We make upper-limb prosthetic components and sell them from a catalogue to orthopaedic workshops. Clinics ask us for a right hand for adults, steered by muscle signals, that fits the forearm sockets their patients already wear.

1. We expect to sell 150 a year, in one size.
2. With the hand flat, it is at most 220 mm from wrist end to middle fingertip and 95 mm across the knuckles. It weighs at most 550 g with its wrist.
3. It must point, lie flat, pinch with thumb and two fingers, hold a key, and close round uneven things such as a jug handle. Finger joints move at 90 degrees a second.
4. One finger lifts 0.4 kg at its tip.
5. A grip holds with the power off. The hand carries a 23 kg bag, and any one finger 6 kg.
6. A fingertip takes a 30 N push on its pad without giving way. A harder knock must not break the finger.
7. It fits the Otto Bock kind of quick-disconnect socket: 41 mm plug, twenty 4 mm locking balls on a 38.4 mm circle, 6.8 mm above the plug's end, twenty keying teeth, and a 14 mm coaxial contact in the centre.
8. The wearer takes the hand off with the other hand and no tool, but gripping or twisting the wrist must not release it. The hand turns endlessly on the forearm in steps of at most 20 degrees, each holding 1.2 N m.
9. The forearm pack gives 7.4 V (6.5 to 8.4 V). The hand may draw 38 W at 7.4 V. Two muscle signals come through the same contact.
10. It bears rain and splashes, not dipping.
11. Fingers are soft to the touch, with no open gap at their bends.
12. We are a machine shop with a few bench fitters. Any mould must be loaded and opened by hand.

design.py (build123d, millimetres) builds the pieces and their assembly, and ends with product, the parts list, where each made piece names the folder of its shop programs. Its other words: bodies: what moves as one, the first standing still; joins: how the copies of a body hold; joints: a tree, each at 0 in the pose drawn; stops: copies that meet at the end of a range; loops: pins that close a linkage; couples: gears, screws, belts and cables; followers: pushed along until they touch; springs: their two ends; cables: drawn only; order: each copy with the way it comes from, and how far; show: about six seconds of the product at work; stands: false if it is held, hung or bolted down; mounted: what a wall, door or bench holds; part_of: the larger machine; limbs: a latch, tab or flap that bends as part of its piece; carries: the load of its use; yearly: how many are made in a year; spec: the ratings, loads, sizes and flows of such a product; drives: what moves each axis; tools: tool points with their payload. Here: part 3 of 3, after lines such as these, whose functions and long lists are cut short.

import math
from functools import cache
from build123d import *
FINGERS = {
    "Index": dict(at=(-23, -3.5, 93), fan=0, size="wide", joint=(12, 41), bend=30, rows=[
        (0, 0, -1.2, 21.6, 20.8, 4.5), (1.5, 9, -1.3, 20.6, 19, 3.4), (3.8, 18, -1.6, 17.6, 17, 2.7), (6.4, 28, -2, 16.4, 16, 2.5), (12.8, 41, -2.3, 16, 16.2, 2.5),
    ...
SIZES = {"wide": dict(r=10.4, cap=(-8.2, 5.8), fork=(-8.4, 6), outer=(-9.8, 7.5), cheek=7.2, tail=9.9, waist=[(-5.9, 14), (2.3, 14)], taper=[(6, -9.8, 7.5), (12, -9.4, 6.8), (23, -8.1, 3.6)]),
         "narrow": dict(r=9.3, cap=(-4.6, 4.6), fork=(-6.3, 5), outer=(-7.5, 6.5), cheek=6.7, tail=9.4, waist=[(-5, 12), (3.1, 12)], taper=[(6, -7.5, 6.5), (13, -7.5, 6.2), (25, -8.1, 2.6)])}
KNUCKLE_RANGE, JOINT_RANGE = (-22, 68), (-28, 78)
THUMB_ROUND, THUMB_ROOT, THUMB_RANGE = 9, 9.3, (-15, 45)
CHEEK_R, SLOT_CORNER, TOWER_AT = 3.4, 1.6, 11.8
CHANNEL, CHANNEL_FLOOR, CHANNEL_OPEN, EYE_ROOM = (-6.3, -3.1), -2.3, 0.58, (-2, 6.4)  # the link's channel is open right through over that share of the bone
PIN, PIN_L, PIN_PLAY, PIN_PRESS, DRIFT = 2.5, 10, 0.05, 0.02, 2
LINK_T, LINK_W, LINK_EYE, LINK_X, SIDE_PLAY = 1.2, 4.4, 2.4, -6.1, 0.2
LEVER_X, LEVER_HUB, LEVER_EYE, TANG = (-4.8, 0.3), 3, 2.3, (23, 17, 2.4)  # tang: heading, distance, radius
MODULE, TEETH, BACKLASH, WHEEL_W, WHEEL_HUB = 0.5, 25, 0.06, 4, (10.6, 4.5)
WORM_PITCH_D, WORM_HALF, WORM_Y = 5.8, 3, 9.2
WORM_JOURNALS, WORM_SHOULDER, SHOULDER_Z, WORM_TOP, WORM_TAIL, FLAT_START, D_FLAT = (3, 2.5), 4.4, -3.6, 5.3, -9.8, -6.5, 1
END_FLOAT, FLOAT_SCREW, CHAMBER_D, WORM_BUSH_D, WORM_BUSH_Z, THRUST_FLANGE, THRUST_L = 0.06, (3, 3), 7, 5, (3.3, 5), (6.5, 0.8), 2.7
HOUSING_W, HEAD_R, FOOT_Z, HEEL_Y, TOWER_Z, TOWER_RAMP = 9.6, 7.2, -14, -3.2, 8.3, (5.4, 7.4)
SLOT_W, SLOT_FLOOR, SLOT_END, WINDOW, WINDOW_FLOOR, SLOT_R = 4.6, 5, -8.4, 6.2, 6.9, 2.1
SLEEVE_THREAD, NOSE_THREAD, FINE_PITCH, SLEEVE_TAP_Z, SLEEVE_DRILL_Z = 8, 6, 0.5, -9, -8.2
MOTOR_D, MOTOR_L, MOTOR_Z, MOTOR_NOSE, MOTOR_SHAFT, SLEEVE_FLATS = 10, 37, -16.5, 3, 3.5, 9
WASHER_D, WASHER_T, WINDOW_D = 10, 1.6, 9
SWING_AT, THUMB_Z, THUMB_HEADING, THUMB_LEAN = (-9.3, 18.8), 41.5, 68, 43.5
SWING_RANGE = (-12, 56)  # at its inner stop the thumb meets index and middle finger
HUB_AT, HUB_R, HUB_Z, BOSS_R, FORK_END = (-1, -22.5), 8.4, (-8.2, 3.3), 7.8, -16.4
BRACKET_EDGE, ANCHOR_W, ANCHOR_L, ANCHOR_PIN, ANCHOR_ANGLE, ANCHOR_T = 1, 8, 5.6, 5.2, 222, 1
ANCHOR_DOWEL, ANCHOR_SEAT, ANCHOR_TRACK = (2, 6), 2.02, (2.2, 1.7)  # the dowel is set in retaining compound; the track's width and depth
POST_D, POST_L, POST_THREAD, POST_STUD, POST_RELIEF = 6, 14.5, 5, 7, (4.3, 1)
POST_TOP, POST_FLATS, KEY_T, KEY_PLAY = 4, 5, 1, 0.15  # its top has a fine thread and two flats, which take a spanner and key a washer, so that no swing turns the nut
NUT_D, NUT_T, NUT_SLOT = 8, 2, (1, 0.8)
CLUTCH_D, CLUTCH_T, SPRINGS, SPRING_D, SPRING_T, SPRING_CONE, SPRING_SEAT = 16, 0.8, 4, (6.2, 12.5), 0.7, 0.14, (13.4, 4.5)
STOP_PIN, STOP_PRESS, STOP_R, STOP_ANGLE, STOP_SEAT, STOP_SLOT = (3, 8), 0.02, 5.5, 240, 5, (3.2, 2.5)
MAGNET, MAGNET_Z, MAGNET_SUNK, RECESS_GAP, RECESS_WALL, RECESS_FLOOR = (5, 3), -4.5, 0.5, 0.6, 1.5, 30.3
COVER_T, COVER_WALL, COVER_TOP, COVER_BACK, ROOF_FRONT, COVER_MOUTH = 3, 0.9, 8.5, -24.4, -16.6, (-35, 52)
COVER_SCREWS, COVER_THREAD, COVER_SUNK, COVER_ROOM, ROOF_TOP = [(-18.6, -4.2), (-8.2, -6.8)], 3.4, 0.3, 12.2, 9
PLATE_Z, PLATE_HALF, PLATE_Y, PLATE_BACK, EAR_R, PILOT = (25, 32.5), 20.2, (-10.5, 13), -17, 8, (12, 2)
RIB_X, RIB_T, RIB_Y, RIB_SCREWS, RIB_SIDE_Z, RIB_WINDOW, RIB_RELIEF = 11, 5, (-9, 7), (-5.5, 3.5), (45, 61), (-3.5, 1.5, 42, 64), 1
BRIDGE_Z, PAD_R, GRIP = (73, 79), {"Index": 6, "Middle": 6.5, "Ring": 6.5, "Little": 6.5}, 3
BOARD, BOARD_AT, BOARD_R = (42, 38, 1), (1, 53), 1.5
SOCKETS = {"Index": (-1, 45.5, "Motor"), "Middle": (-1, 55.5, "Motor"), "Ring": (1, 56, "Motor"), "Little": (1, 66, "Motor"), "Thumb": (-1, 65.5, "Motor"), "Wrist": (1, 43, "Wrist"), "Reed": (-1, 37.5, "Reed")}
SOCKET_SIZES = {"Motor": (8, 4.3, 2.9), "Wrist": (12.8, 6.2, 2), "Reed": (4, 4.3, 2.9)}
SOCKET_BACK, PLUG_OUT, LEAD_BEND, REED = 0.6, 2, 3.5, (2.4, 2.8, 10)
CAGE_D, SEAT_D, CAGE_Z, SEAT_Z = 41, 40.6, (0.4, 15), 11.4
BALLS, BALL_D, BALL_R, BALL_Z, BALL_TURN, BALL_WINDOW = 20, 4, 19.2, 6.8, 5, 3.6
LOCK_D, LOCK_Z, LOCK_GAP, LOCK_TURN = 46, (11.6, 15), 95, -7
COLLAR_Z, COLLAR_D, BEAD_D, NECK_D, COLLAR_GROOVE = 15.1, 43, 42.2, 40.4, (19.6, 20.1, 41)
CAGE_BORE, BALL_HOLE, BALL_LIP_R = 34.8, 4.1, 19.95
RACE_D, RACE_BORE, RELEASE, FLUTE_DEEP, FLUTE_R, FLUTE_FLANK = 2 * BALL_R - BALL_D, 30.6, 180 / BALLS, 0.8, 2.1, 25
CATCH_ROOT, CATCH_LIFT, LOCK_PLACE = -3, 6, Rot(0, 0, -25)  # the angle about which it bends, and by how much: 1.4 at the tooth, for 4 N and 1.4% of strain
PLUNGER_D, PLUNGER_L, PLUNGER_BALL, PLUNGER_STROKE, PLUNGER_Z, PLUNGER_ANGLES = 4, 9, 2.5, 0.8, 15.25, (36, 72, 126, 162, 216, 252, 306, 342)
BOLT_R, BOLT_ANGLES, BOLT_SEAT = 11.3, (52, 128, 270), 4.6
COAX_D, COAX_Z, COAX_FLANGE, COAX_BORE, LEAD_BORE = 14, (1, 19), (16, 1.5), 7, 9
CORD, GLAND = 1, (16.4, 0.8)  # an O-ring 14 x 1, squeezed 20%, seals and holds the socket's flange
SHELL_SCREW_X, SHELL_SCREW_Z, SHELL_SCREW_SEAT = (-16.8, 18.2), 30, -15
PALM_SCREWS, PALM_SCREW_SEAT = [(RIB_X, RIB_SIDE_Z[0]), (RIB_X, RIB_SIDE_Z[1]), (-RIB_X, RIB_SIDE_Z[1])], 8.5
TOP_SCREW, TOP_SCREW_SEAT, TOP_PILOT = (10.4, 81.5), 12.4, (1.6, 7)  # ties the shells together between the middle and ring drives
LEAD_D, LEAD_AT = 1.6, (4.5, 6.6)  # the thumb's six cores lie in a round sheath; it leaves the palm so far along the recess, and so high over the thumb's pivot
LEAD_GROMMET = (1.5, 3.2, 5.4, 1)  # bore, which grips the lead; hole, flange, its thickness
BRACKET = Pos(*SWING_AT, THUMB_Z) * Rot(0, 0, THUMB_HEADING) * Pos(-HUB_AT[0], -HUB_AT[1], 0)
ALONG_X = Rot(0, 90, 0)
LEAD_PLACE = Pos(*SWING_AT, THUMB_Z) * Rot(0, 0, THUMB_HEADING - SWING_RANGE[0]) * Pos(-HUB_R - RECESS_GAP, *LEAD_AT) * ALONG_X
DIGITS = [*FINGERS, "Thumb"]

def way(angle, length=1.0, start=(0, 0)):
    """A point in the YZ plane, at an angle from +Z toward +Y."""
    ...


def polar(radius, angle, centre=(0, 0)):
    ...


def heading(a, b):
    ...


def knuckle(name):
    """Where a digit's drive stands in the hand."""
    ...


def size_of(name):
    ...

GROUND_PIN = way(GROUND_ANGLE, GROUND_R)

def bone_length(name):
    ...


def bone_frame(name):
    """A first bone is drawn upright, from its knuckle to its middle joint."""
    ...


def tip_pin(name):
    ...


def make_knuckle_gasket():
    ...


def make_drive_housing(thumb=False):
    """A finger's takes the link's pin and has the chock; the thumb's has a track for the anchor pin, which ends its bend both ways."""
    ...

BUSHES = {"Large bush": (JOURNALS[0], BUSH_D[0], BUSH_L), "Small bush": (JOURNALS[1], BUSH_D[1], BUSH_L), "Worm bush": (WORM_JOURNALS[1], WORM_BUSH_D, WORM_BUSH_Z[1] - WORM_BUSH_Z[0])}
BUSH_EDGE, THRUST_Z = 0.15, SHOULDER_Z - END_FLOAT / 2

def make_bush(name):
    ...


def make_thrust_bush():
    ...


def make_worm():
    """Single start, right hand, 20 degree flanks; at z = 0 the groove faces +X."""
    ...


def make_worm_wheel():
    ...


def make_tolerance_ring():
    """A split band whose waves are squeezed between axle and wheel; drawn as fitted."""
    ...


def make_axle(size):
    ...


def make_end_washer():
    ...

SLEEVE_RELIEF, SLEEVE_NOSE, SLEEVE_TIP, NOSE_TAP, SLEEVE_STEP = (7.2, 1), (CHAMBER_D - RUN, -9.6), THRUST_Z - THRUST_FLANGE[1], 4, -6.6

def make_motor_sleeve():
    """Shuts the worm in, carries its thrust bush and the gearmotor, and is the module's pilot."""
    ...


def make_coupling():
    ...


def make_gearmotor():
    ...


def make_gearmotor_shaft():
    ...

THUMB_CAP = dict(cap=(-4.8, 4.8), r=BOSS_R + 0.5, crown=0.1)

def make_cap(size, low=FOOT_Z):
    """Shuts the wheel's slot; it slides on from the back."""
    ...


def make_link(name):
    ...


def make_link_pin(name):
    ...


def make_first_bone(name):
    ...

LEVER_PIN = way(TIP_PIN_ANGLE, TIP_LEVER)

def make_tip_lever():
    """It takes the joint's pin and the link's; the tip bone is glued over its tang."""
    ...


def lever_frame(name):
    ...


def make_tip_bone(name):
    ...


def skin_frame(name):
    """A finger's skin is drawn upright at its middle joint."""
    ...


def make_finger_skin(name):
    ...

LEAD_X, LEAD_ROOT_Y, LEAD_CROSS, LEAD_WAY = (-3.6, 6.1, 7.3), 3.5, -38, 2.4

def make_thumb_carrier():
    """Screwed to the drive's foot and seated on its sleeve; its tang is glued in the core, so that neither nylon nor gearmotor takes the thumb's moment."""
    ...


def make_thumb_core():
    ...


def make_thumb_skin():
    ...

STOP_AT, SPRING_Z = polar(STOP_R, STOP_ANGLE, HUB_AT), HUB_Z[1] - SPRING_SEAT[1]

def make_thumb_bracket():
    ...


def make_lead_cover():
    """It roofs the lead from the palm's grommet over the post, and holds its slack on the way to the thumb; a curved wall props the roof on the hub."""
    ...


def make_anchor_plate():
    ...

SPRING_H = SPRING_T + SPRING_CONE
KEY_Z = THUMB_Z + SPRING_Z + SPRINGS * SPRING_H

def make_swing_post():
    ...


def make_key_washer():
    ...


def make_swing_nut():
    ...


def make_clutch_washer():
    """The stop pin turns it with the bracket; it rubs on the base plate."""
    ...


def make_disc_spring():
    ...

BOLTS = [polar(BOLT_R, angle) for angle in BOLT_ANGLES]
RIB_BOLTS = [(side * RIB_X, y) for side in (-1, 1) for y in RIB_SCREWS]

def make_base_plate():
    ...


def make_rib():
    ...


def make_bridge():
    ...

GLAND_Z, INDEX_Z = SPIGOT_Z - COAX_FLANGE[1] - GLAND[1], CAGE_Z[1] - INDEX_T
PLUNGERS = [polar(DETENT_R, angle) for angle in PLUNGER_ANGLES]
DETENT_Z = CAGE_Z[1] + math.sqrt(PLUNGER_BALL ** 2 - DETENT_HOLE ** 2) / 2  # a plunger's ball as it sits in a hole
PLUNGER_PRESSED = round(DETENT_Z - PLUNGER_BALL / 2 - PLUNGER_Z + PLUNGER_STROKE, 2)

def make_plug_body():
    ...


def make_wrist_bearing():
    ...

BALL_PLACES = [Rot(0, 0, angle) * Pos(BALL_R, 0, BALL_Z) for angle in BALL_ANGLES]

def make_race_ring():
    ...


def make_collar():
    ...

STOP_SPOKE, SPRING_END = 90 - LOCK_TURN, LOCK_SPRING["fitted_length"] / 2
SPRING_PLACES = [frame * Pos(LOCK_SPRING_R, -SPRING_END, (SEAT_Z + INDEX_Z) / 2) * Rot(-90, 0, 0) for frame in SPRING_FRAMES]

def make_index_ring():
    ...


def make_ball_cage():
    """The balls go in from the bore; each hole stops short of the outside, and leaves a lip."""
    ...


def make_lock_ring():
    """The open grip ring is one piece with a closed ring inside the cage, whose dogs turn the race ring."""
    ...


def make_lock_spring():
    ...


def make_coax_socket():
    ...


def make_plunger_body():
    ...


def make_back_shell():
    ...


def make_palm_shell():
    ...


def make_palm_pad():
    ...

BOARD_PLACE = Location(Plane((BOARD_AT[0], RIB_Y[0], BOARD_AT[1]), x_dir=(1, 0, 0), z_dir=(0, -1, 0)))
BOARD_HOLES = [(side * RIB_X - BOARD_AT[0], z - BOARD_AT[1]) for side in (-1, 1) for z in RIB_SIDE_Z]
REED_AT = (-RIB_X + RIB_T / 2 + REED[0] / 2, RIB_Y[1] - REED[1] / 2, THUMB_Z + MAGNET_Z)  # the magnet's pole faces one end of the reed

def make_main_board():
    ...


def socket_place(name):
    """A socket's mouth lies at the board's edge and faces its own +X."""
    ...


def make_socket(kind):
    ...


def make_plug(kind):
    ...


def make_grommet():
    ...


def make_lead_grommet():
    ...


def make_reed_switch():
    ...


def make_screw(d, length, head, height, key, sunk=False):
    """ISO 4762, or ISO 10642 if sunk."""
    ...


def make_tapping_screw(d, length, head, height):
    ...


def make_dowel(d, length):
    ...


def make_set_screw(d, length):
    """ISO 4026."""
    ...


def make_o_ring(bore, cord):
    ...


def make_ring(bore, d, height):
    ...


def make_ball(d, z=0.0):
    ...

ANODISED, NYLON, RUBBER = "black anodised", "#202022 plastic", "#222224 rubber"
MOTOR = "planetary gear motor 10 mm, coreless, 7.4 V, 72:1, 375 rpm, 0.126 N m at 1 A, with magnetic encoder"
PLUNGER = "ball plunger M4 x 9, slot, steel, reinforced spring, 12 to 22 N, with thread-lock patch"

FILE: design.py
PLACES = {name: knuckle(name) for name in DIGITS}
NUMBER = {name: k + 1 for k, name in enumerate(DIGITS)}
WIDE = [name for name in FINGERS if FINGERS[name]["size"] == "wide"]
DETENTS = range(1, len(PLUNGERS) + 1)
MOTOR_SOCKETS = [name for name in SOCKETS if SOCKETS[name][2] == "Motor"]


def at(place, *point):
    return [round(v, 3) for v in (place * Pos(*point)).position]


def toward(place, *direction):
    return [round(v, 5) for v in (place * Pos(*direction)).position - place.position]


def thread(male, d, pitch, start, end):
    return {"male": male, "d": d, "pitch": pitch, "from": list(start), "to": list(end)}


def made(name, material, finish, *threads):
    return {name: {"folder": name.lower().replace(" ", "_"), "material": material, "finish": finish, **({"threads": list(threads)} if threads else {})}}


def put(*copies, way=None, travel=30, place=Location()):
    return {"put": list(copies), **({"from": toward(place, *way), "travel": travel} if way else {})}


def copies(piece, *numbers):
    return [f"{piece}-{k}" for k in numbers]


def parts(name):
    """The copies of one digit, by their part in it."""
    k, wide = NUMBER[name], name in WIDE
    named = {piece: f"{piece}-{k}" for piece in ("Large bush", "Small bush", "Worm bush", "Thrust bush", "Worm", "Float screw", "Coupling", "Motor sleeve", "Gearmotor", "Gearmotor shaft", "Worm wheel",
                                                 "Tolerance ring", "Module screw", "Ground pin", "Link pin", "Joint pin", "Tip lever", "End washer", "End screw", "Knuckle gasket")}
    named.update({piece: f"{name} {piece}-1" for piece in ("first bone", "tip bone", "link", "skin")})
    named["housing"] = f"Drive housing-{k}" if name in FINGERS else "Thumb housing-1"
    named["axle"] = f"Long axle-{k}" if wide else f"Short axle-{k - len(WIDE)}"
    named["cap"] = f"Knuckle cap-{k}" if wide else f"{name} cap-1"
    return named


pieces = {
    **made("Ball cage", "aluminium 7075-T6", ANODISED), **made("Index ring", "stainless spring steel 301", "stainless steel"), **made("Lock ring", "PA12", NYLON),
    **made("Plug body", "aluminium 7075-T6", ANODISED), **made("Race ring", "stainless steel 420", "stainless steel"),
    **made("Wrist bearing", "phosphor bronze", "bronze"), **made("Lock spring", "spring steel", "steel"),
    **made("Collar", "aluminium 7075-T6", ANODISED, *(thread(False, PLUNGER_D, 0.7, (*p, COLLAR_Z), (*p, PLATE_Z[0])) for p in PLUNGERS)),
    **made("Base plate", "aluminium 7075-T6", ANODISED, thread(False, POST_THREAD, FINE_PITCH, (*SWING_AT, PLATE_Z[1]), (*SWING_AT, PLATE_Z[0]))),
    **made("Rib", "aluminium 7075-T6", ANODISED), **made("Bridge", "aluminium 7075-T6", ANODISED),
    **{k: v for name in ("Drive housing", "Thumb housing")
       for k, v in made(name, "aluminium 7075-T6", ANODISED, thread(False, SLEEVE_THREAD, FINE_PITCH, (0, WORM_Y, FOOT_Z), (0, WORM_Y, SLEEVE_TAP_Z))).items()},
    **{k: v for name in (*BUSHES, "Thrust bush") for k, v in made(name, "phosphor bronze", "bronze").items()},
    **made("Worm", "bearing steel 100Cr6", "steel"), **made("Worm wheel", "alloy steel 42CrMo4", "phosphated, dark grey"), **made("Coupling", "stainless steel 303", "stainless steel"),
    **made("Motor sleeve", "stainless steel 303", "stainless steel", thread(True, SLEEVE_THREAD, FINE_PITCH, (0, 0, SLEEVE_NOSE[1]), (0, 0, FOOT_Z + SLEEVE_RELIEF[1])),
           thread(False, NOSE_THREAD, FINE_PITCH, (0, 0, MOTOR_Z), (0, 0, MOTOR_Z + NOSE_TAP))),
    **made("Long axle", "stainless steel 420", "stainless steel"), **made("Short axle", "stainless steel 420", "stainless steel"), **made("End washer", "stainless steel 303", "stainless steel"),
    **made("Knuckle cap", "PA12", NYLON), **made("Little cap", "PA12", NYLON), **made("Thumb cap", "PA12", NYLON), **made("Knuckle gasket", "foam", "black foam"),
    **{k: v for name in FINGERS for k, v in {**made(f"{name} first bone", "aluminium 7075-T6", ANODISED), **made(f"{name} tip bone", "PA12", NYLON),
                                             **made(f"{name} link", "stainless spring steel 301", "stainless steel"), **made(f"{name} skin", "silicone", RUBBER)}.items()},
    **made("Tip lever", "aluminium 7075-T6", ANODISED), **made("Ground pin", "stainless steel 420", "stainless steel"), **made("Link pin", "stainless steel 420", "stainless steel"),
    **made("Thumb carrier", "aluminium 7075-T6", ANODISED), **made("Lead cover", "PA12", NYLON),
    **made("Thumb core", "PA12", NYLON), **made("Thumb skin", "silicone", RUBBER), **made("Thumb bracket", "aluminium 7075-T6", ANODISED),
    **made("Anchor plate", "stainless steel 304", "dark grey steel"), **made("Clutch washer", "phosphor bronze", "bronze"),
    **made("Swing post", "stainless steel 303", "stainless steel", thread(True, POST_THREAD, FINE_PITCH, (0, 0, -POST_STUD), (0, 0, -POST_RELIEF[1])),
           thread(True, POST_D, FINE_PITCH, (0, 0, POST_L), (0, 0, POST_L - POST_TOP))),
    **made("Key washer", "stainless spring steel 301", "stainless steel"),
    **made("Back shell", "PA12", "#2a2a2c plastic"), **made("Palm shell", "PA12", "#2a2a2c plastic"), **made("Palm pad", "rubber NBR", "black rubber"),
    **made("Main board", "FR4", "green"),
    "Gearmotor": {"bought": MOTOR, "material": "steel", "finish": "nickel", "grams": 14, "threads": [thread(True, NOSE_THREAD, FINE_PITCH, (0, 0, MOTOR_Z + MOTOR_NOSE), (0, 0, MOTOR_Z))]},
    "Gearmotor shaft": {"bought": MOTOR, "material": "steel", "finish": "steel", "grams": 0.5},
    "Tolerance ring": {"bought": "tolerance ring for torque limiting, 8 x 8.8 x 4.4, strip 0.25, slips at 4.5 N m greased", "material": "stainless spring steel 301", "finish": "stainless steel", "grams": 0.25},
    "Plunger body": {"bought": PLUNGER, "material": "mild steel", "finish": "blackened steel", "grams": 0.67, "threads": [thread(True, PLUNGER_D, 0.7, (0, 0, -PLUNGER_L), (0, 0, 0))]},
    "Plunger ball": {"bought": PLUNGER, "material": "hardened steel", "finish": "hardened steel", "grams": 0.064},
    "Coaxial socket": {"bought": "coaxial wrist socket, 6 rings, 8.4 V 6 A, with ribbon lead", "material": "brass", "finish": "brass", "grams": 7},
    "Disc spring": {"bought": "disc spring DIN 2093 A, 12.5 x 6.2 x 0.7, 660 N", "material": "spring steel 51CrV4", "finish": "phosphated, dark grey", "grams": 0.51, "flexible": True},
    "Swing nut": {"bought": "slotted round nut M6x0.5, 8 wide, 2 thick, brass", "material": "brass", "finish": "nickel", "grams": 0.4, "threads": [thread(False, POST_D, FINE_PITCH, (0, 0, 0), (0, 0, NUT_T))]},
    "Reed switch": {"bought": "reed switch in a moulded case, 10 x 2.8 x 2.4, 10 AT, 20 V 0.1 A, with leads", "material": "PBT", "finish": "black plastic", "grams": 0.2},
    **{f"{kind} {half}": {"bought": f"{series} {half}", "material": "PA6", "finish": "#e8e2d0 plastic", "grams": 0.2} for half in ("socket", "plug")
       for kind, series in (("Motor", "JST SH 6-way 1 A keyed"), ("Wrist", "Molex Pico-Lock 1.5 6-way 3 A keyed"), ("Reed", "JST SH 2-way 1 A keyed"))},
    "Grommet": {"bought": "push-in rubber sleeve grommet for a 9 mm hole, bore 5", "material": "rubber", "finish": "black rubber", "grams": 1},
    "Lead grommet": {"bought": "miniature rubber grommet for a 3.2 mm hole, bore 1.5, 1.5 mm panel", "material": "rubber", "finish": "black rubber", "grams": 0.06, "flexible": True},
    "Ball": {"bought": "BALL 4", "material": "stainless steel 420", "finish": "chrome"}, "Magnet": {"bought": "MAGNET 5x3"}, "O-ring": {"bought": "ORING 14x1"},
    **{piece: {"bought": f"hardened dowel pin {d} m6 x {length}, steel, ISO 8734", "material": "hardened steel", "finish": "steel"}
       for piece, (d, length) in (("Stop pin", STOP_PIN), ("Anchor pin", ANCHOR_DOWEL), ("Joint pin", (PIN, PIN_L)))},
    "Float screw": {"bought": "ISO4026 M3x3"}, "Cover screw": {"bought": "ISO10642 M2x5", "finish": "blackened steel"},
    "Top screw": {"bought": "TAPPING 2.2x16", "finish": "blackened steel"},
    # All screws in metal, the post and its nut, the sleeves and the motors' noses go in with threadlocker; worms, bushes, pins, and the wrist's balls and bearing are greased
    "End screw": {"bought": "ISO10642 M2x6", "finish": "stainless steel"}, "Pivot screw": {"bought": "ISO4762 M2x6", "finish": "stainless steel"}, "Pivot washer": {"bought": "ISO7089 M2", "finish": "stainless steel"},
    "Module screw": {"bought": "ISO4762 M3x8"}, "Rib screw": {"bought": "ISO4762 M3x8"}, "Wrist screw": {"bought": "ISO4762 M3x25"},
    "Board screw": {"bought": "ISO4762 M2x6"}, "Palm screw": {"bought": "ISO4762 M2x6", "finish": "blackened steel"}, "Shell screw": {"bought": "ISO4762 M2x10", "finish": "blackened steel"},
}

UP, DOWN, BACK, FRONT, LEFT, RIGHT = (0, 0, 1), (0, 0, -1), (0, -1, 0), (0, 1, 0), (-1, 0, 0), (1, 0, 0)
bodies = {"ball cage": ["Ball cage-1", "Wrist bearing-1", "Index ring-1", *copies("Lock spring", 1, 2), *copies("Ball", *range(1, BALLS + 1))],
          "wrist lock": ["Lock ring-1", "Race ring-1"],
          "palm": ["Plug body-1", "Collar-1", "Coaxial socket-1", "O-ring-1", *copies("Plunger body", *DETENTS), *copies("Wrist screw", 1, 2, 3), "Base plate-1", "Grommet-1", *copies("Rib", 1, 2),
                   *copies("Rib screw", *range(1, 9)), "Bridge-1", "Main board-1", *copies("Board screw", 1, 2, 3, 4), *copies("Motor socket", 1, 2, 3, 4, 5), *copies("Motor plug", 1, 2, 3, 4, 5),
                   "Wrist socket-1", "Wrist plug-1", "Reed socket-1", "Reed plug-1", "Reed switch-1", "Back shell-1", "Palm shell-1", "Palm pad-1", *copies("Shell screw", 1, 2), *copies("Palm screw", 1, 2, 3),
                   "Top screw-1", "Lead grommet-1", "Swing post-1", *copies("Disc spring", 2, 3, 4), "Key washer-1", "Swing nut-1"],
          **{f"detent {k}": [f"Plunger ball-{k}"] for k in DETENTS},
          "thumb bracket": ["Thumb bracket-1", "Anchor plate-1", "Anchor pin-1", "Pivot screw-1", "Pivot washer-1", "Magnet-1", "Stop pin-1", "Clutch washer-1", "Disc spring-1",
                            "Lead cover-1", *copies("Cover screw", 1, 2)],
          "thumb": ["Thumb carrier-1", "Thumb core-1", "Thumb skin-1"]}
joints = [{"name": "wrist", "type": "hinge", "on": "ball cage", "moves": "palm", "at": [0, 0, BALL_Z], "axis": [0, 0, 1], "holds_by": ["Plunger ball-1", "Index ring-1"]},
          {"name": "wrist lock", "type": "hinge", "on": "ball cage", "moves": "wrist lock", "at": [0, 0, SEAT_Z], "axis": [0, 0, 1], "range": [0, RELEASE],
           "after": {"lock catch": CATCH_LIFT}, "holds_by": ["Lock ring-1", "Ball cage-1"]},
          *({"name": f"detent {k}", "type": "slide", "on": "palm", "moves": f"detent {k}", "at": [*p, DETENT_Z], "axis": [0, 0, 1], "range": [0, PLUNGER_STROKE - PLUNGER_PRESSED]} for k, p in zip(DETENTS, PLUNGERS)),
          {"name": "thumb swing", "type": "hinge", "on": "palm", "moves": "thumb bracket", "at": [*SWING_AT, THUMB_Z], "axis": [0, 0, -1], "range": list(SWING_RANGE), "holds_by": ["Clutch washer-1", "Base plate-1"]}]
joins = [["Stop pin-1", "Thumb bracket-1", "press"], ["Anchor pin-1", "Thumb bracket-1", "glue"], ["Magnet-1", "Thumb bracket-1", "glue"], ["Thumb core-1", "Thumb carrier-1", "glue"], ["Wrist bearing-1", "Ball cage-1", "press"],
         ["Reed switch-1", "Rib-1", "glue"], ["Palm pad-1", "Palm shell-1", "glue"], ["Thumb skin-1", "Thumb core-1", "snap"], ["Grommet-1", "Collar-1", "press"], ["Lead grommet-1", "Palm shell-1", "snap"]]
for socket in [*copies("Motor socket", 1, 2, 3, 4, 5), "Wrist socket-1", "Reed socket-1"]:
    joins += [[socket, "Main board-1", "solder"], [socket.replace("socket", "plug"), socket, "press"]]  # a plug holds by its own lock and pulls out by hand
limbs = [{"name": "lock catch", "of": "Lock ring-1", "box": [[CAGE_BORE / 2, -11, SEAT_Z], [LOCK_D / 2 + 1, 8, COLLAR_Z]], "at": [*polar((LOCK_D + SEAT_D) / 4, CATCH_ROOT), sum(LOCK_Z) / 2],
          "axis": list(UP), "range": [0, CATCH_LIFT]}]
couples, loops, drives, tools, groups = [], [], [], [], []
stops = [{"joint": joint, "at": end, "between": pair} for joint, ends, pair in (("thumb swing", SWING_RANGE, ["Stop pin-1", "Base plate-1"]), ("thumb bend", THUMB_RANGE, ["Anchor pin-1", "Thumb housing-1"]),
                                                                              ("wrist lock", (0, RELEASE), ["Lock ring-1", "Ball cage-1"])) for end in ends]

for name in DIGITS:
    place, part, low = PLACES[name], parts(name), name.lower()
    fixed = [part[p] for p in ("housing", *BUSHES, "Thrust bush", "Float screw", "Motor sleeve", "Gearmotor", "cap", "Module screw")]
    carrier, joint = ("thumb", "thumb bend") if name == "Thumb" else ("palm", f"{low} knuckle")
    bodies[carrier] += fixed
    bodies[f"{low} worm"] = [part[p] for p in ("Worm", "Coupling", "Gearmotor shaft")]
    joins += [[part[p], part["housing"], "press"] for p in BUSHES] + [[part["Thrust bush"], part["Motor sleeve"], "press"]] + [[part["Tolerance ring"], part[p], "press"] for p in ("Worm wheel", "axle")]
    joins.append([part["cap"], part["housing"], "glue"])
    # The float screw is run down on the worm's pivot and backed off a tenth of a turn; high-strength threadlocker keeps it there
    steps = [put(part["housing"]), put(part["Large bush"], way=RIGHT, place=place), put(part["Small bush"], way=LEFT, place=place), put(part["Worm bush"], way=DOWN, place=place), put(part["Worm"], way=DOWN, place=place),
             {"group": f"{low} sleeve", "steps": [put(part["Motor sleeve"]), put(part["Thrust bush"], way=UP, place=place)]}, put(f"@{low} sleeve", way=DOWN, place=place), put(part["Float screw"], way=UP, place=place),
             {"group": f"{low} motor", "steps": [put(part["Gearmotor"], part["Gearmotor shaft"]), put(part["Coupling"], way=UP, place=place)]}, put(f"@{low} motor", way=DOWN, place=place),
             {"group": f"{low} wheel", "steps": [put(part["Worm wheel"]), put(part["Tolerance ring"], way=RIGHT, place=place)]}, put(f"@{low} wheel", way=BACK, place=place)]
    if name == "Thumb":
        bodies["thumb bracket"] += [part[p] for p in ("axle", "Worm wheel", "Tolerance ring")]
        joints.append({"name": joint, "type": "hinge", "on": "thumb bracket", "moves": "thumb", "at": at(place, 0, 0, 0), "axis": toward(place, *RIGHT), "range": list(THUMB_RANGE)})
        tools.append({"on": "Thumb core-1", "at": at(place, 0, 14, -60), "payload_kg": 0.5})
        steps += [put(part["cap"], way=BACK, place=place), {"group": "thumb core", "steps": [put("Thumb core-1"), put("Thumb carrier-1", way=UP, place=place)]},
                  put("@thumb core", way=DOWN, travel=60, place=place), put(part["Module screw"], way=DOWN, travel=60, place=place),
                  {"put": ["Thumb skin-1"], "along": "Thumb core-1"}, put("Thumb bracket-1", way=BACK, travel=40, place=BRACKET), put(part["axle"], way=RIGHT, place=place),
                  *(put(copy, way=LEFT, place=place) for copy in ("Anchor pin-1", "Magnet-1", "Anchor plate-1", "Pivot washer-1", "Pivot screw-1")), put("Stop pin-1", way=DOWN)]
    else:
        finger, middle, bone = FINGERS[name], f"{low} middle joint", place * bone_frame(name)
        bodies["palm"] += [part["Ground pin"], part["Knuckle gasket"]]
        bodies[f"{low} finger"] = [part[p] for p in ("first bone", "skin", "axle", "Worm wheel", "Tolerance ring", "End washer", "End screw", "Joint pin", "Tip lever", "tip bone", "Link pin")]
        bodies[f"{low} link"] = [part["link"]]
        joins += [[part["Ground pin"], part["housing"], "press"], [part["Joint pin"], part["first bone"], "press"], [part["Link pin"], part["Tip lever"], "press"], [part["tip bone"], part["Tip lever"], "glue"],
                  [part["Knuckle gasket"], part["housing"], "press"]]
        joints += [{"name": joint, "type": "hinge", "on": "palm", "moves": f"{low} finger", "at": at(place, 0, 0, 0), "axis": toward(place, *LEFT), "range": list(KNUCKLE_RANGE)},
                   {"name": f"{low} link", "type": "hinge", "on": "palm", "moves": f"{low} link", "at": at(place, LINK_X + LINK_T / 2, *GROUND_PIN), "axis": toward(place, *LEFT)}]
        limbs.append({"name": middle, "of": part["skin"], "box": [[-20, -12, 0], [20, 40, 70]], "at": at(place, -2, *finger["joint"]), "axis": toward(place, *LEFT), "range": list(JOINT_RANGE),
                      "with": [part["Tip lever"], part["tip bone"], part["Link pin"]]})
        loops.append({"between": [f"{low} link", middle], "at": at(place, LINK_X + LINK_T / 2, *tip_pin(name)), "axis": toward(place, *RIGHT)})
        stops += [{"joint": joint, "at": KNUCKLE_RANGE[0], "between": [part[p], part["first bone"]]} for p in ("housing", "Tip lever")]
        tools.append({"on": part["tip bone"], "at": at(place, finger["rows"][-1][2], *finger["rows"][-1][:2]), "payload_kg": 0.4})
        steps += [put(part["Ground pin"], way=LEFT, place=place), put(part["link"], way=LEFT, place=place),
                  {"group": f"{low} lever", "steps": [put(part["Tip lever"]), put(part["Link pin"], way=LEFT, place=place)]}, put(f"@{low} lever", way=RIGHT, place=place),
                  put(part["cap"], way=BACK, place=place), put(part["first bone"], way=BACK, place=bone), put(part["axle"], way=RIGHT, place=place), put(part["Joint pin"], way=LEFT, place=place),
                  put(part["tip bone"], way=(0, *way(TANG[0])), place=bone), {"put": [part["skin"]], "along": part["first bone"]},
                  put(part["End washer"], way=LEFT, place=place), put(part["End screw"], way=LEFT, place=place), put(part["Knuckle gasket"], way=DOWN, travel=45, place=place)]
    joints.append({"name": f"{low} worm", "type": "hinge", "on": carrier, "moves": f"{low} worm", "at": at(place, 0, WORM_Y, 0), "axis": toward(place, *UP)})
    couples.append({"follows": f"{low} worm", "drive": joint, "ratio": TEETH, "between": [part["Worm"], part["Worm wheel"]]})
    # 2.4 mN m at 1 A x 72 x 0.73 x 25 x 0.35 (worm, pivot and bushes); 27,000 rpm / 1,800. Rated is 0.6 A for the second of a grasp, after which the worm holds
    drives.append({"joint": joint, "by": [part["Gearmotor"], part["Gearmotor shaft"]], "rated": 0.66, "peak": 1.1, "speed": 90, "brake": False})
    groups.append({"group": low, "steps": steps})

order = [
    put("Bridge-1"), put("Rib-1", "Rib-2", way=DOWN), put(*copies("Rib screw", 5, 6, 7, 8), way=UP), put("Reed switch-1", way=FRONT),
    *(step for name, group in zip(FINGERS, groups) for step in (group, put(f"@{name.lower()}", way=UP, travel=60, place=PLACES[name]), put(parts(name)["Module screw"], way=DOWN, travel=12, place=PLACES[name]))),
    put("Base plate-1", way=DOWN), put(*copies("Rib screw", 1, 2, 3, 4), way=DOWN),
    {"group": "cage", "steps": [put("Ball cage-1"), put("Wrist bearing-1", way=DOWN), *(put(f"Ball-{k + 1}", way=LEFT, travel=8, place=place) for k, place in enumerate(BALL_PLACES)),
                                put("Race ring-1", way=UP), put("Lock ring-1", way=UP), put(*copies("Lock spring", 1, 2), way=UP), put("Index ring-1", way=UP)]},
    {"group": "wrist", "steps": [put("Plug body-1"), put("@cage", way=UP), put("O-ring-1", way=UP), put("Coaxial socket-1", way=UP),
                                 {"group": "collar", "steps": [put("Collar-1"), put("Grommet-1", way=UP), *(put(f"Plunger body-{k}", f"Plunger ball-{k}", way=UP) for k in DETENTS)]},
                                 put("@collar", way=UP)]},
    # The wrist's ribbon is threaded through collar, grommet and plate with bare contacts, which are then clicked into its plug
    put("@wrist", way=DOWN), put(*copies("Wrist screw", 1, 2, 3), way=DOWN, travel=40),
    {"group": "board", "steps": [put("Main board-1"), put(*copies("Motor socket", 1, 2, 3, 4, 5), "Wrist socket-1", "Reed socket-1", way=BACK)]},
    put("@board", way=BACK), put(*copies("Board screw", 1, 2, 3, 4), way=BACK),
    *(put(f"Motor plug-{k + 1}", way=RIGHT, place=socket_place(name)) for k, name in enumerate(MOTOR_SOCKETS)), put("Wrist plug-1", way=RIGHT), put("Reed plug-1", way=LEFT),
    {"group": "palm shell", "steps": [put("Palm shell-1"), put("Palm pad-1", way=FRONT), put("Lead grommet-1", way=UP, travel=7, place=LEAD_PLACE)]},
    put("@palm shell", way=FRONT, travel=40), put(*copies("Palm screw", 1, 2, 3), way=FRONT),
    put("Clutch washer-1", way=UP), groups[-1], {"put": ["@thumb"], "path": [[0, 0, 3.5], toward(BRACKET, 0, 40, 0)]}, {"put": ["Swing post-1"], "path": [[0, 0, 24], [0, 30, 0]]},
    *(put(copy, way=UP, travel=10) for copy in (*copies("Disc spring", *range(1, SPRINGS + 1)), "Key washer-1", "Swing nut-1")),
    put("Lead cover-1", way=RIGHT, place=BRACKET), put(*copies("Cover screw", 1, 2), way=RIGHT, place=BRACKET),
    put("Back shell-1", way=BACK, travel=40), put(*copies("Shell screw", 1, 2), way=BACK), put("Top screw-1", way=FRONT),
]


def lead(*stations, d=1.0, finish="grey plastic"):
    """A cable through stations: a point, its heading and, if not the palm, its body."""
    return {"d": d, "finish": finish, "through": [[station[2] if len(station) > 2 else "palm", list(station[0]), list(station[1])] for station in stations]}


def from_plug(name):
    place = socket_place(name)
    return at(place, PLUG_OUT, 0, SOCKET_SIZES[SOCKETS[name][2]][2] / 2), toward(place, *RIGHT)


def to_encoder(name, *side):
    """A motor's lead leaves its end face, so that it follows the motor through the bridge; it turns to this side."""
    place = PLACES[name] * Pos(0, WORM_Y, MOTOR_Z - MOTOR_L)
    return (at(place, *(Vector(side) * LEAD_BEND + (0, 0, -LEAD_BEND))), toward(place, *-Vector(side))), (at(place, 0, 0, 0), toward(place, *UP))


def on_body(body, place, *stations):
    return [(at(place, *point), toward(place, *direction), body) for point, direction in stations]


COVER_X, MOTOR_END, LEAD_LOOP = HUB_AT[0] + HUB_R + (COVER_T - COVER_WALL) / 2, MOTOR_Z - MOTOR_L, (LEAD_X[1] - LEAD_X[0]) / 2


# Rails. VBAT: 7.4 V (6.5 to 8.4) from the pack in the forearm socket, 0.06 A idle, 5.1 A peak; coaxial socket, wrist ribbon (two cores a pole), J1, 5 A slow fuse F1, reverse-polarity FET Q1.
#        +3V3: regulator U2 from VBAT, 60 mA, for the controller U1 and the five encoders.
# Middle and thumb motors: the two bridges of U3 (DRV8847), sockets J3 and J6. Index motor: U4, J2. Ring and little motors: U5, J4 and J5. A 0.15 ohm shunt limits each to 1 A and gives U1 the grip force.
# Each six-core motor lead carries the winding, +3V3, ground and the encoder's A and B, which go to U1. The reed switch (thumb at the side) reaches U1 by J7; two electrode signals come in on J1, each divided, filtered and pulled low.
# The worms hold without brakes. At the first command to open after power-on, U1 runs each digit to its open stop at 0.3 A and zeroes its count, and again at each full opening, which mends a slip.
# The board has a conformal coat, and its plugs go in with contact grease. There is no fan: a grasp's heat spreads in the board's planes, and U1 cuts a stalled motor.
# The pack's protection and the power button, which is the stop and cuts VBAT, are in the forearm socket. The leads are laced to the ribs' windows; the lacing isn't drawn
cables = [
    lead(from_plug("Wrist"), ((28, -6.5, 42), (0, 1, -0.4)), ((22, -1.7, 39.7), (-1, 0.1, 0.15)), ((RIB_X, -1, 44.5), (-1, 0, 0)), ((4, -3.5, 40), (-0.4, 0, -1)), ((0, 0, 28), DOWN), ((0, 0, COAX_Z[1]), DOWN), d=1.2, finish="red plastic"),
    lead(from_plug("Index"), ((-26, -7.3, 44.5), (0, 1, -0.5)), ((-24.3, -2.8, 39.8), (0.25, 0.55, -0.9)), *to_encoder("Index", *BACK)),
    lead(from_plug("Middle"), ((-26, -7.5, 55.5), FRONT), ((-21, -2.5, 52), (1, 0, -0.7)), ((-RIB_X, -1.8, 45), (1, 0, -0.6)), *to_encoder("Middle", -0.8, -0.6, 0)),
    lead(from_plug("Ring"), ((28.5, -8.5, 53), (0.2, 0.5, -1)), ((29.6, -1, 42.5), (-0.1, 0.5, -1)), *to_encoder("Ring", *RIGHT)),
    lead(from_plug("Little"), ((32, -6, 61), (0.3, 0.5, -1)), ((32.8, 2.5, 45), (0, 0.6, -1)), *to_encoder("Little", *BACK)),
    lead(from_plug("Reed"), ((-25.2, -8.2, 37.5), FRONT), ((-21, -3, 39.5), (1, 0.3, 0.7)), ((-RIB_X, -0.7, 48.6), (1, 0, 0.6)), ((-6.9, 2.6, 50.4), (0, 1, -0.1)), ((*REED_AT[:2], REED_AT[2] + REED[2]), DOWN), d=0.8, finish="white plastic"),
    lead(from_plug("Thumb"), ((-27, -6.5, 64.5), (0, 1, -0.3)), ((-21, -2, 61), (1, 0.1, -0.7)), ((-16.3, 0.6, 53.5), (0.1, 0.3, -1)),
         *on_body("palm", LEAD_PLACE, ((0, 0, -RECESS_WALL - LEAD_GROMMET[3]), UP), ((0, 0, LEAD_GROMMET[3]), UP)),
         *on_body("thumb bracket", BRACKET, ((3, HUB_AT[1], LEAD_AT[1]), RIGHT), ((COVER_X, -17, 5.6), (0, 1, -0.4)), ((COVER_X, -5, -0.5), FRONT)),
         *on_body("thumb", PLACES["Thumb"], ((LEAD_X[2], LEAD_ROOT_Y, -THUMB_ROOT), (-0.15, 0, -1)), ((LEAD_X[2] - 0.4, LEAD_ROOT_Y + 0.1, FOOT_Z), (0, 0.12, -1)), ((LEAD_X[1] + 0.3, WORM_Y - 0.1, LEAD_CROSS), (0, 0.12, -1)),
                  ((LEAD_X[1], WORM_Y, MOTOR_END), DOWN), ((LEAD_X[0] + LEAD_LOOP, WORM_Y, MOTOR_END - LEAD_LOOP), LEFT), ((LEAD_X[0], WORM_Y, MOTOR_END), UP)), d=LEAD_D, finish="black rubber"),
]


def fingers(index, others):
    return {f"{name.lower()} knuckle": index if name == "Index" else others for name in FINGERS}


product = {
    "name": "Myoelectric prosthetic hand, right", "yearly": 150, "pieces": pieces, "bodies": bodies, "joins": joins, "joints": joints, "couples": couples, "loops": loops, "limbs": limbs,
    "stops": stops,
    "springs": [{"copy": f"Lock spring-{k + 1}", "from": ["wrist lock", at(place, 0, 0, 0)], "to": ["ball cage", at(place, 0, 0, 2 * SPRING_END)]} for k, place in enumerate(SPRING_PLACES)],
    "followers": [{"joint": f"detent {k}", "between": [f"Plunger ball-{k}", "Index ring-1"], "toward": -1} for k in DETENTS],
    "drives": drives, "tools": tools, "cables": cables, "order": order,
    # The forearm socket's groove takes the balls and its teeth key the cage, so the cage stands as mounted
    "stands": False, "mounted": ["Ball cage-1"], "part_of": "forearm prosthesis",
    "show": [{"move": {**fingers(-20, -20), "thumb bend": -12}, "seconds": 0.6},  # flat hand
             {"move": {**fingers(58, 60), "thumb bend": 21}, "seconds": 1},  # key grip
             {"move": {**fingers(-15, 60), "thumb bend": 0, "wrist": -54}, "seconds": 1},  # pointing
             {"move": {**fingers(-15, -15), "thumb swing": SWING_RANGE[1], "thumb bend": -12, "wrist": -108}, "seconds": 1},  # open for a grasp
             {"move": {**fingers(30, 35), "thumb bend": 12}, "seconds": 0.8},  # three-finger pinch
             {"move": {**fingers(0, 0), "thumb bend": 35, "wrist": 0}, "seconds": 1},
             {"move": {"thumb swing": 0, "thumb bend": 0}, "seconds": 0.8}],
    "carries": [{"on": ["Bridge-1"], "newtons": 230, "way": list(UP)}],  # a bag of 23 kg pulls on the wrist
    "spec": {"grams": 490, "volts": 7.4, "watts": 38,
             # A bag's handle lies in the crook of the fingers, 6 kg on each; a push of 30 N on a fingertip is just short of what slips its tolerance ring
             "loads": [load for name, finger in FINGERS.items() for load in (
                 {"on": parts(name)["first bone"], "newtons": 60, "way": toward(PLACES[name], *BACK), "at": at(PLACES[name] * bone_frame(name), 0, CHEEK_R, bone_length(name) - EYE_ROOM[1])},
                 {"on": parts(name)["tip bone"], "newtons": 30, "way": toward(PLACES[name], 0, *way(-45)), "at": at(PLACES[name], finger["rows"][-1][2], *finger["rows"][-1][:2])})]},
}

if __name__ == "__main__":
    drive = [PLACES[name] for name in DIGITS]
    worm = [place * Pos(0, WORM_Y, 0) * Rot(0, 0, -90) for place in drive]
    axles = [PLACES[name] * bone_frame(name) for name in FINGERS] + [PLACES["Thumb"]]
    washers = [PLACES[name] * Pos(size_of(name)["outer"][0], 0, 0) * Rot(0, -90, 0) for name in FINGERS]
    links = {name: PLACES[name] * Location(Plane((LINK_X, *GROUND_PIN), x_dir=(0, *way(heading(GROUND_PIN, tip_pin(name)))), z_dir=RIGHT)) for name in FINGERS}
    skins = {name: PLACES[name] * skin_frame(name) for name in FINGERS}
    bones = {name: PLACES[name] * bone_frame(name) for name in FINGERS}
    levers = [PLACES[name] * lever_frame(name) for name in FINGERS]
    anchor = BRACKET * Pos(SIZES["narrow"]["outer"][0] - ANCHOR_T, 0, 0)
    hub = BRACKET * Pos(*HUB_AT, 0)
    plungers = [Pos(*p, PLUNGER_Z) * Rot(180, 0, 0) for p in PLUNGERS]
    FLIP, ON_YZ, TO_LEFT = Rot(180, 0, 0), Location(Plane.YZ), Rot(0, -90, 0)

    def each(piece, places):
        return [place * piece for place in places]

    m2x6, m3x8 = make_screw(2, 6, 3.8, 2, 1.5), make_screw(3, 8, 5.5, 3, 2.5)
    assembly = Compound(children=[
        Location() * make_ball_cage(),  # Ball cage-1
        *each(make_ball(BALL_D), BALL_PLACES),  # Ball
        Pos(0, 0, INDEX_Z) * make_index_ring(),  # Index ring-1
        Location() * make_plug_body(),  # Plug body-1
        Location() * make_wrist_bearing(),  # Wrist bearing-1
        Location() * make_race_ring(),  # Race ring-1
        *each(make_lock_spring(), SPRING_PLACES),  # Lock spring
        Pos(0, 0, GLAND_Z + GLAND[1] / 2) * make_o_ring(COAX_D, CORD),  # O-ring-1
        Location() * make_coax_socket(),  # Coaxial socket-1
        Location() * make_collar(),  # Collar-1
        LOCK_PLACE * make_lock_ring(),  # Lock ring-1
        *each(make_plunger_body(), plungers),  # Plunger body
        *each(make_ball(PLUNGER_BALL, PLUNGER_Z - DETENT_Z), plungers),  # Plunger ball
        *each(make_screw(3, 25, 5.5, 3, 2.5), [Pos(*p, BOLT_SEAT) * FLIP for p in BOLTS]),  # Wrist screw
        Location() * make_base_plate(),  # Base plate-1
        Pos(0, 0, PLATE_Z[0] + PILOT[1]) * make_grommet(),  # Grommet-1
        *each(make_rib(), [Pos(side * RIB_X, 0, 0) * ON_YZ for side in (-1, 1)]),  # Rib
        Location() * make_bridge(),  # Bridge-1
        *each(m3x8, [Pos(*p, PLATE_Z[1] - GRIP) * FLIP for p in RIB_BOLTS] + [Pos(*p, BRIDGE_Z[0] + GRIP - 0.2) for p in RIB_BOLTS]),  # Rib screw
        *each(make_drive_housing(), drive[:len(FINGERS)]),  # Drive housing
        PLACES["Thumb"] * make_drive_housing(thumb=True),  # Thumb housing-1
        *each(make_bush("Large bush"), [place * Pos(SLOT_W / 2, 0, 0) * ALONG_X for place in drive]),  # Large bush
        *each(make_bush("Small bush"), [place * Pos(-SLOT_W / 2, 0, 0) * TO_LEFT for place in drive]),  # Small bush
        *each(make_bush("Worm bush"), [place * Pos(0, 0, WORM_BUSH_Z[1]) * FLIP for place in worm]),  # Worm bush
        *each(make_thrust_bush(), [place * Pos(0, 0, THRUST_Z) for place in worm]),  # Thrust bush
        *each(make_worm(), worm),  # Worm
        *each(make_set_screw(*FLOAT_SCREW), [place * Pos(0, 0, WORM_TOP + END_FLOAT / 2 + FLOAT_SCREW[1]) for place in worm]),  # Float screw
        *each(make_coupling(), worm),  # Coupling
        *each(make_motor_sleeve(), [place * Rot(0, 0, 90) for place in worm]),  # Motor sleeve
        *each(make_gearmotor(), worm),  # Gearmotor
        *each(make_gearmotor_shaft(), worm),  # Gearmotor shaft
        *each(make_worm_wheel(), [place * ON_YZ for place in drive]),  # Worm wheel
        *each(make_tolerance_ring(), [place * ON_YZ for place in drive]),  # Tolerance ring
        *each(make_axle("wide"), [place * ON_YZ for place in axles[:len(WIDE)]]),  # Long axle
        *each(make_axle("narrow"), [place * ON_YZ for place in axles[len(WIDE):]]),  # Short axle
        *each(m3x8, [place * Pos(0, 0, FOOT_Z - GRIP) * FLIP for place in drive]),  # Module screw
        *each(make_cap(SIZES["wide"]), drive[:len(WIDE)]),  # Knuckle cap
        PLACES["Little"] * make_cap(SIZES["narrow"]),  # Little cap-1
        PLACES["Thumb"] * make_cap(THUMB_CAP, -HEAD_R),  # Thumb cap-1
        *each(make_knuckle_gasket(), [PLACES[name] * Pos(0, 0, FOOT_Z) for name in FINGERS]),  # Knuckle gasket
        *each(make_end_washer(), washers),  # End washer
        *each(make_screw(2, 6, 4.48, 1.24, 1.3, sunk=True), [place * Pos(0, 0, WASHER_T) for place in washers]),  # End screw
        *each(make_link_pin("Ground pin"), [PLACES[name] * Pos(-HOUSING_W / 2, *GROUND_PIN) * TO_LEFT for name in FINGERS]),  # Ground pin
        *each(make_tip_lever(), levers),  # Tip lever
        *each(make_link_pin("Link pin"), [place * Pos(LEVER_X[0], *LEVER_PIN) * TO_LEFT for place in levers]),  # Link pin
        *each(make_dowel(PIN, PIN_L), [place * Pos(size_of(name)["taper"][-1][1], 0, 0) * ALONG_X for name, place in zip(FINGERS, levers)]),  # Joint pin
        bones["Index"] * make_first_bone("Index"),  # Index first bone-1
        PLACES["Index"] * make_tip_bone("Index"),  # Index tip bone-1
        links["Index"] * make_link("Index"),  # Index link-1
        skins["Index"] * make_finger_skin("Index"),  # Index skin-1
        bones["Middle"] * make_first_bone("Middle"),  # Middle first bone-1
        PLACES["Middle"] * make_tip_bone("Middle"),  # Middle tip bone-1
        links["Middle"] * make_link("Middle"),  # Middle link-1
        skins["Middle"] * make_finger_skin("Middle"),  # Middle skin-1
        bones["Ring"] * make_first_bone("Ring"),  # Ring first bone-1
        PLACES["Ring"] * make_tip_bone("Ring"),  # Ring tip bone-1
        links["Ring"] * make_link("Ring"),  # Ring link-1
        skins["Ring"] * make_finger_skin("Ring"),  # Ring skin-1
        bones["Little"] * make_first_bone("Little"),  # Little first bone-1
        PLACES["Little"] * make_tip_bone("Little"),  # Little tip bone-1
        links["Little"] * make_link("Little"),  # Little link-1
        skins["Little"] * make_finger_skin("Little"),  # Little skin-1
        PLACES["Thumb"] * make_thumb_carrier(),  # Thumb carrier-1
        PLACES["Thumb"] * make_thumb_core(),  # Thumb core-1
        PLACES["Thumb"] * make_thumb_skin(),  # Thumb skin-1
        BRACKET * make_thumb_bracket(),  # Thumb bracket-1
        anchor * ON_YZ * make_anchor_plate(),  # Anchor plate-1
        BRACKET * Pos(HUB_AT[0] - HUB_R, *way(ANCHOR_ANGLE, ANCHOR_PIN)) * ALONG_X * make_dowel(*ANCHOR_DOWEL),  # Anchor pin-1
        BRACKET * make_lead_cover(),  # Lead cover-1
        *each(make_screw(2, 5, 4.48, 1.24, 1.3, sunk=True), [BRACKET * Pos(HUB_AT[0] + HUB_R + COVER_T - COVER_SUNK, *p) * ALONG_X for p in COVER_SCREWS]),  # Cover screw
        anchor * TO_LEFT * make_ring(2.2, 5, 0.3),  # Pivot washer-1
        anchor * Pos(-0.3, 0, 0) * TO_LEFT * m2x6,  # Pivot screw-1
        hub * Pos(MAGNET_SUNK - HUB_R, 0, MAGNET_Z) * ALONG_X * make_ring(0, *MAGNET),  # Magnet-1
        Pos(*SWING_AT, PLATE_Z[1]) * make_swing_post(),  # Swing post-1
        hub * Pos(0, 0, HUB_Z[0] - CLUTCH_T) * make_clutch_washer(),  # Clutch washer-1
        *each(make_disc_spring(), [hub * Pos(0, 0, SPRING_Z + (k + k % 2) * SPRING_H) * Rot(180 * (k % 2), 0, 0) for k in range(SPRINGS)]),  # Disc spring
        Pos(*SWING_AT, KEY_Z) * make_key_washer(),  # Key washer-1
        Pos(*SWING_AT, KEY_Z + KEY_T) * make_swing_nut(),  # Swing nut-1
        BRACKET * Pos(*STOP_AT, HUB_Z[0] + STOP_SEAT - STOP_PIN[1]) * make_dowel(*STOP_PIN),  # Stop pin-1
        Pos(REED_AT) * make_reed_switch(),  # Reed switch-1
        BOARD_PLACE * make_main_board(),  # Main board-1
        *each(m2x6, [BOARD_PLACE * Pos(*p, BOARD[2]) for p in BOARD_HOLES]),  # Board screw
        *each(make_socket("Motor"), [socket_place(name) for name in MOTOR_SOCKETS]),  # Motor socket
        *each(make_plug("Motor"), [socket_place(name) for name in MOTOR_SOCKETS]),  # Motor plug
        socket_place("Wrist") * make_socket("Wrist"),  # Wrist socket-1
        socket_place("Wrist") * make_plug("Wrist"),  # Wrist plug-1
        socket_place("Reed") * make_socket("Reed"),  # Reed socket-1
        socket_place("Reed") * make_plug("Reed"),  # Reed plug-1
        Location() * make_back_shell(),  # Back shell-1
        *each(make_screw(2, 10, 3.8, 2, 1.5), [Pos(x, SHELL_SCREW_SEAT, SHELL_SCREW_Z) * Rot(90, 0, 0) for x in SHELL_SCREW_X]),  # Shell screw
        Location() * make_palm_shell(),  # Palm shell-1
        *each(m2x6, [Pos(x, PALM_SCREW_SEAT, z) * Rot(-90, 0, 0) for x, z in PALM_SCREWS]),  # Palm screw
        Pos(TOP_SCREW[0], TOP_SCREW_SEAT, TOP_SCREW[1]) * Rot(-90, 0, 0) * make_tapping_screw(2.2, 16, 4.2, 1.8),  # Top screw-1
        LEAD_PLACE * make_lead_grommet(),  # Lead grommet-1
        Location() * make_palm_pad(),  # Palm pad-1
    ])
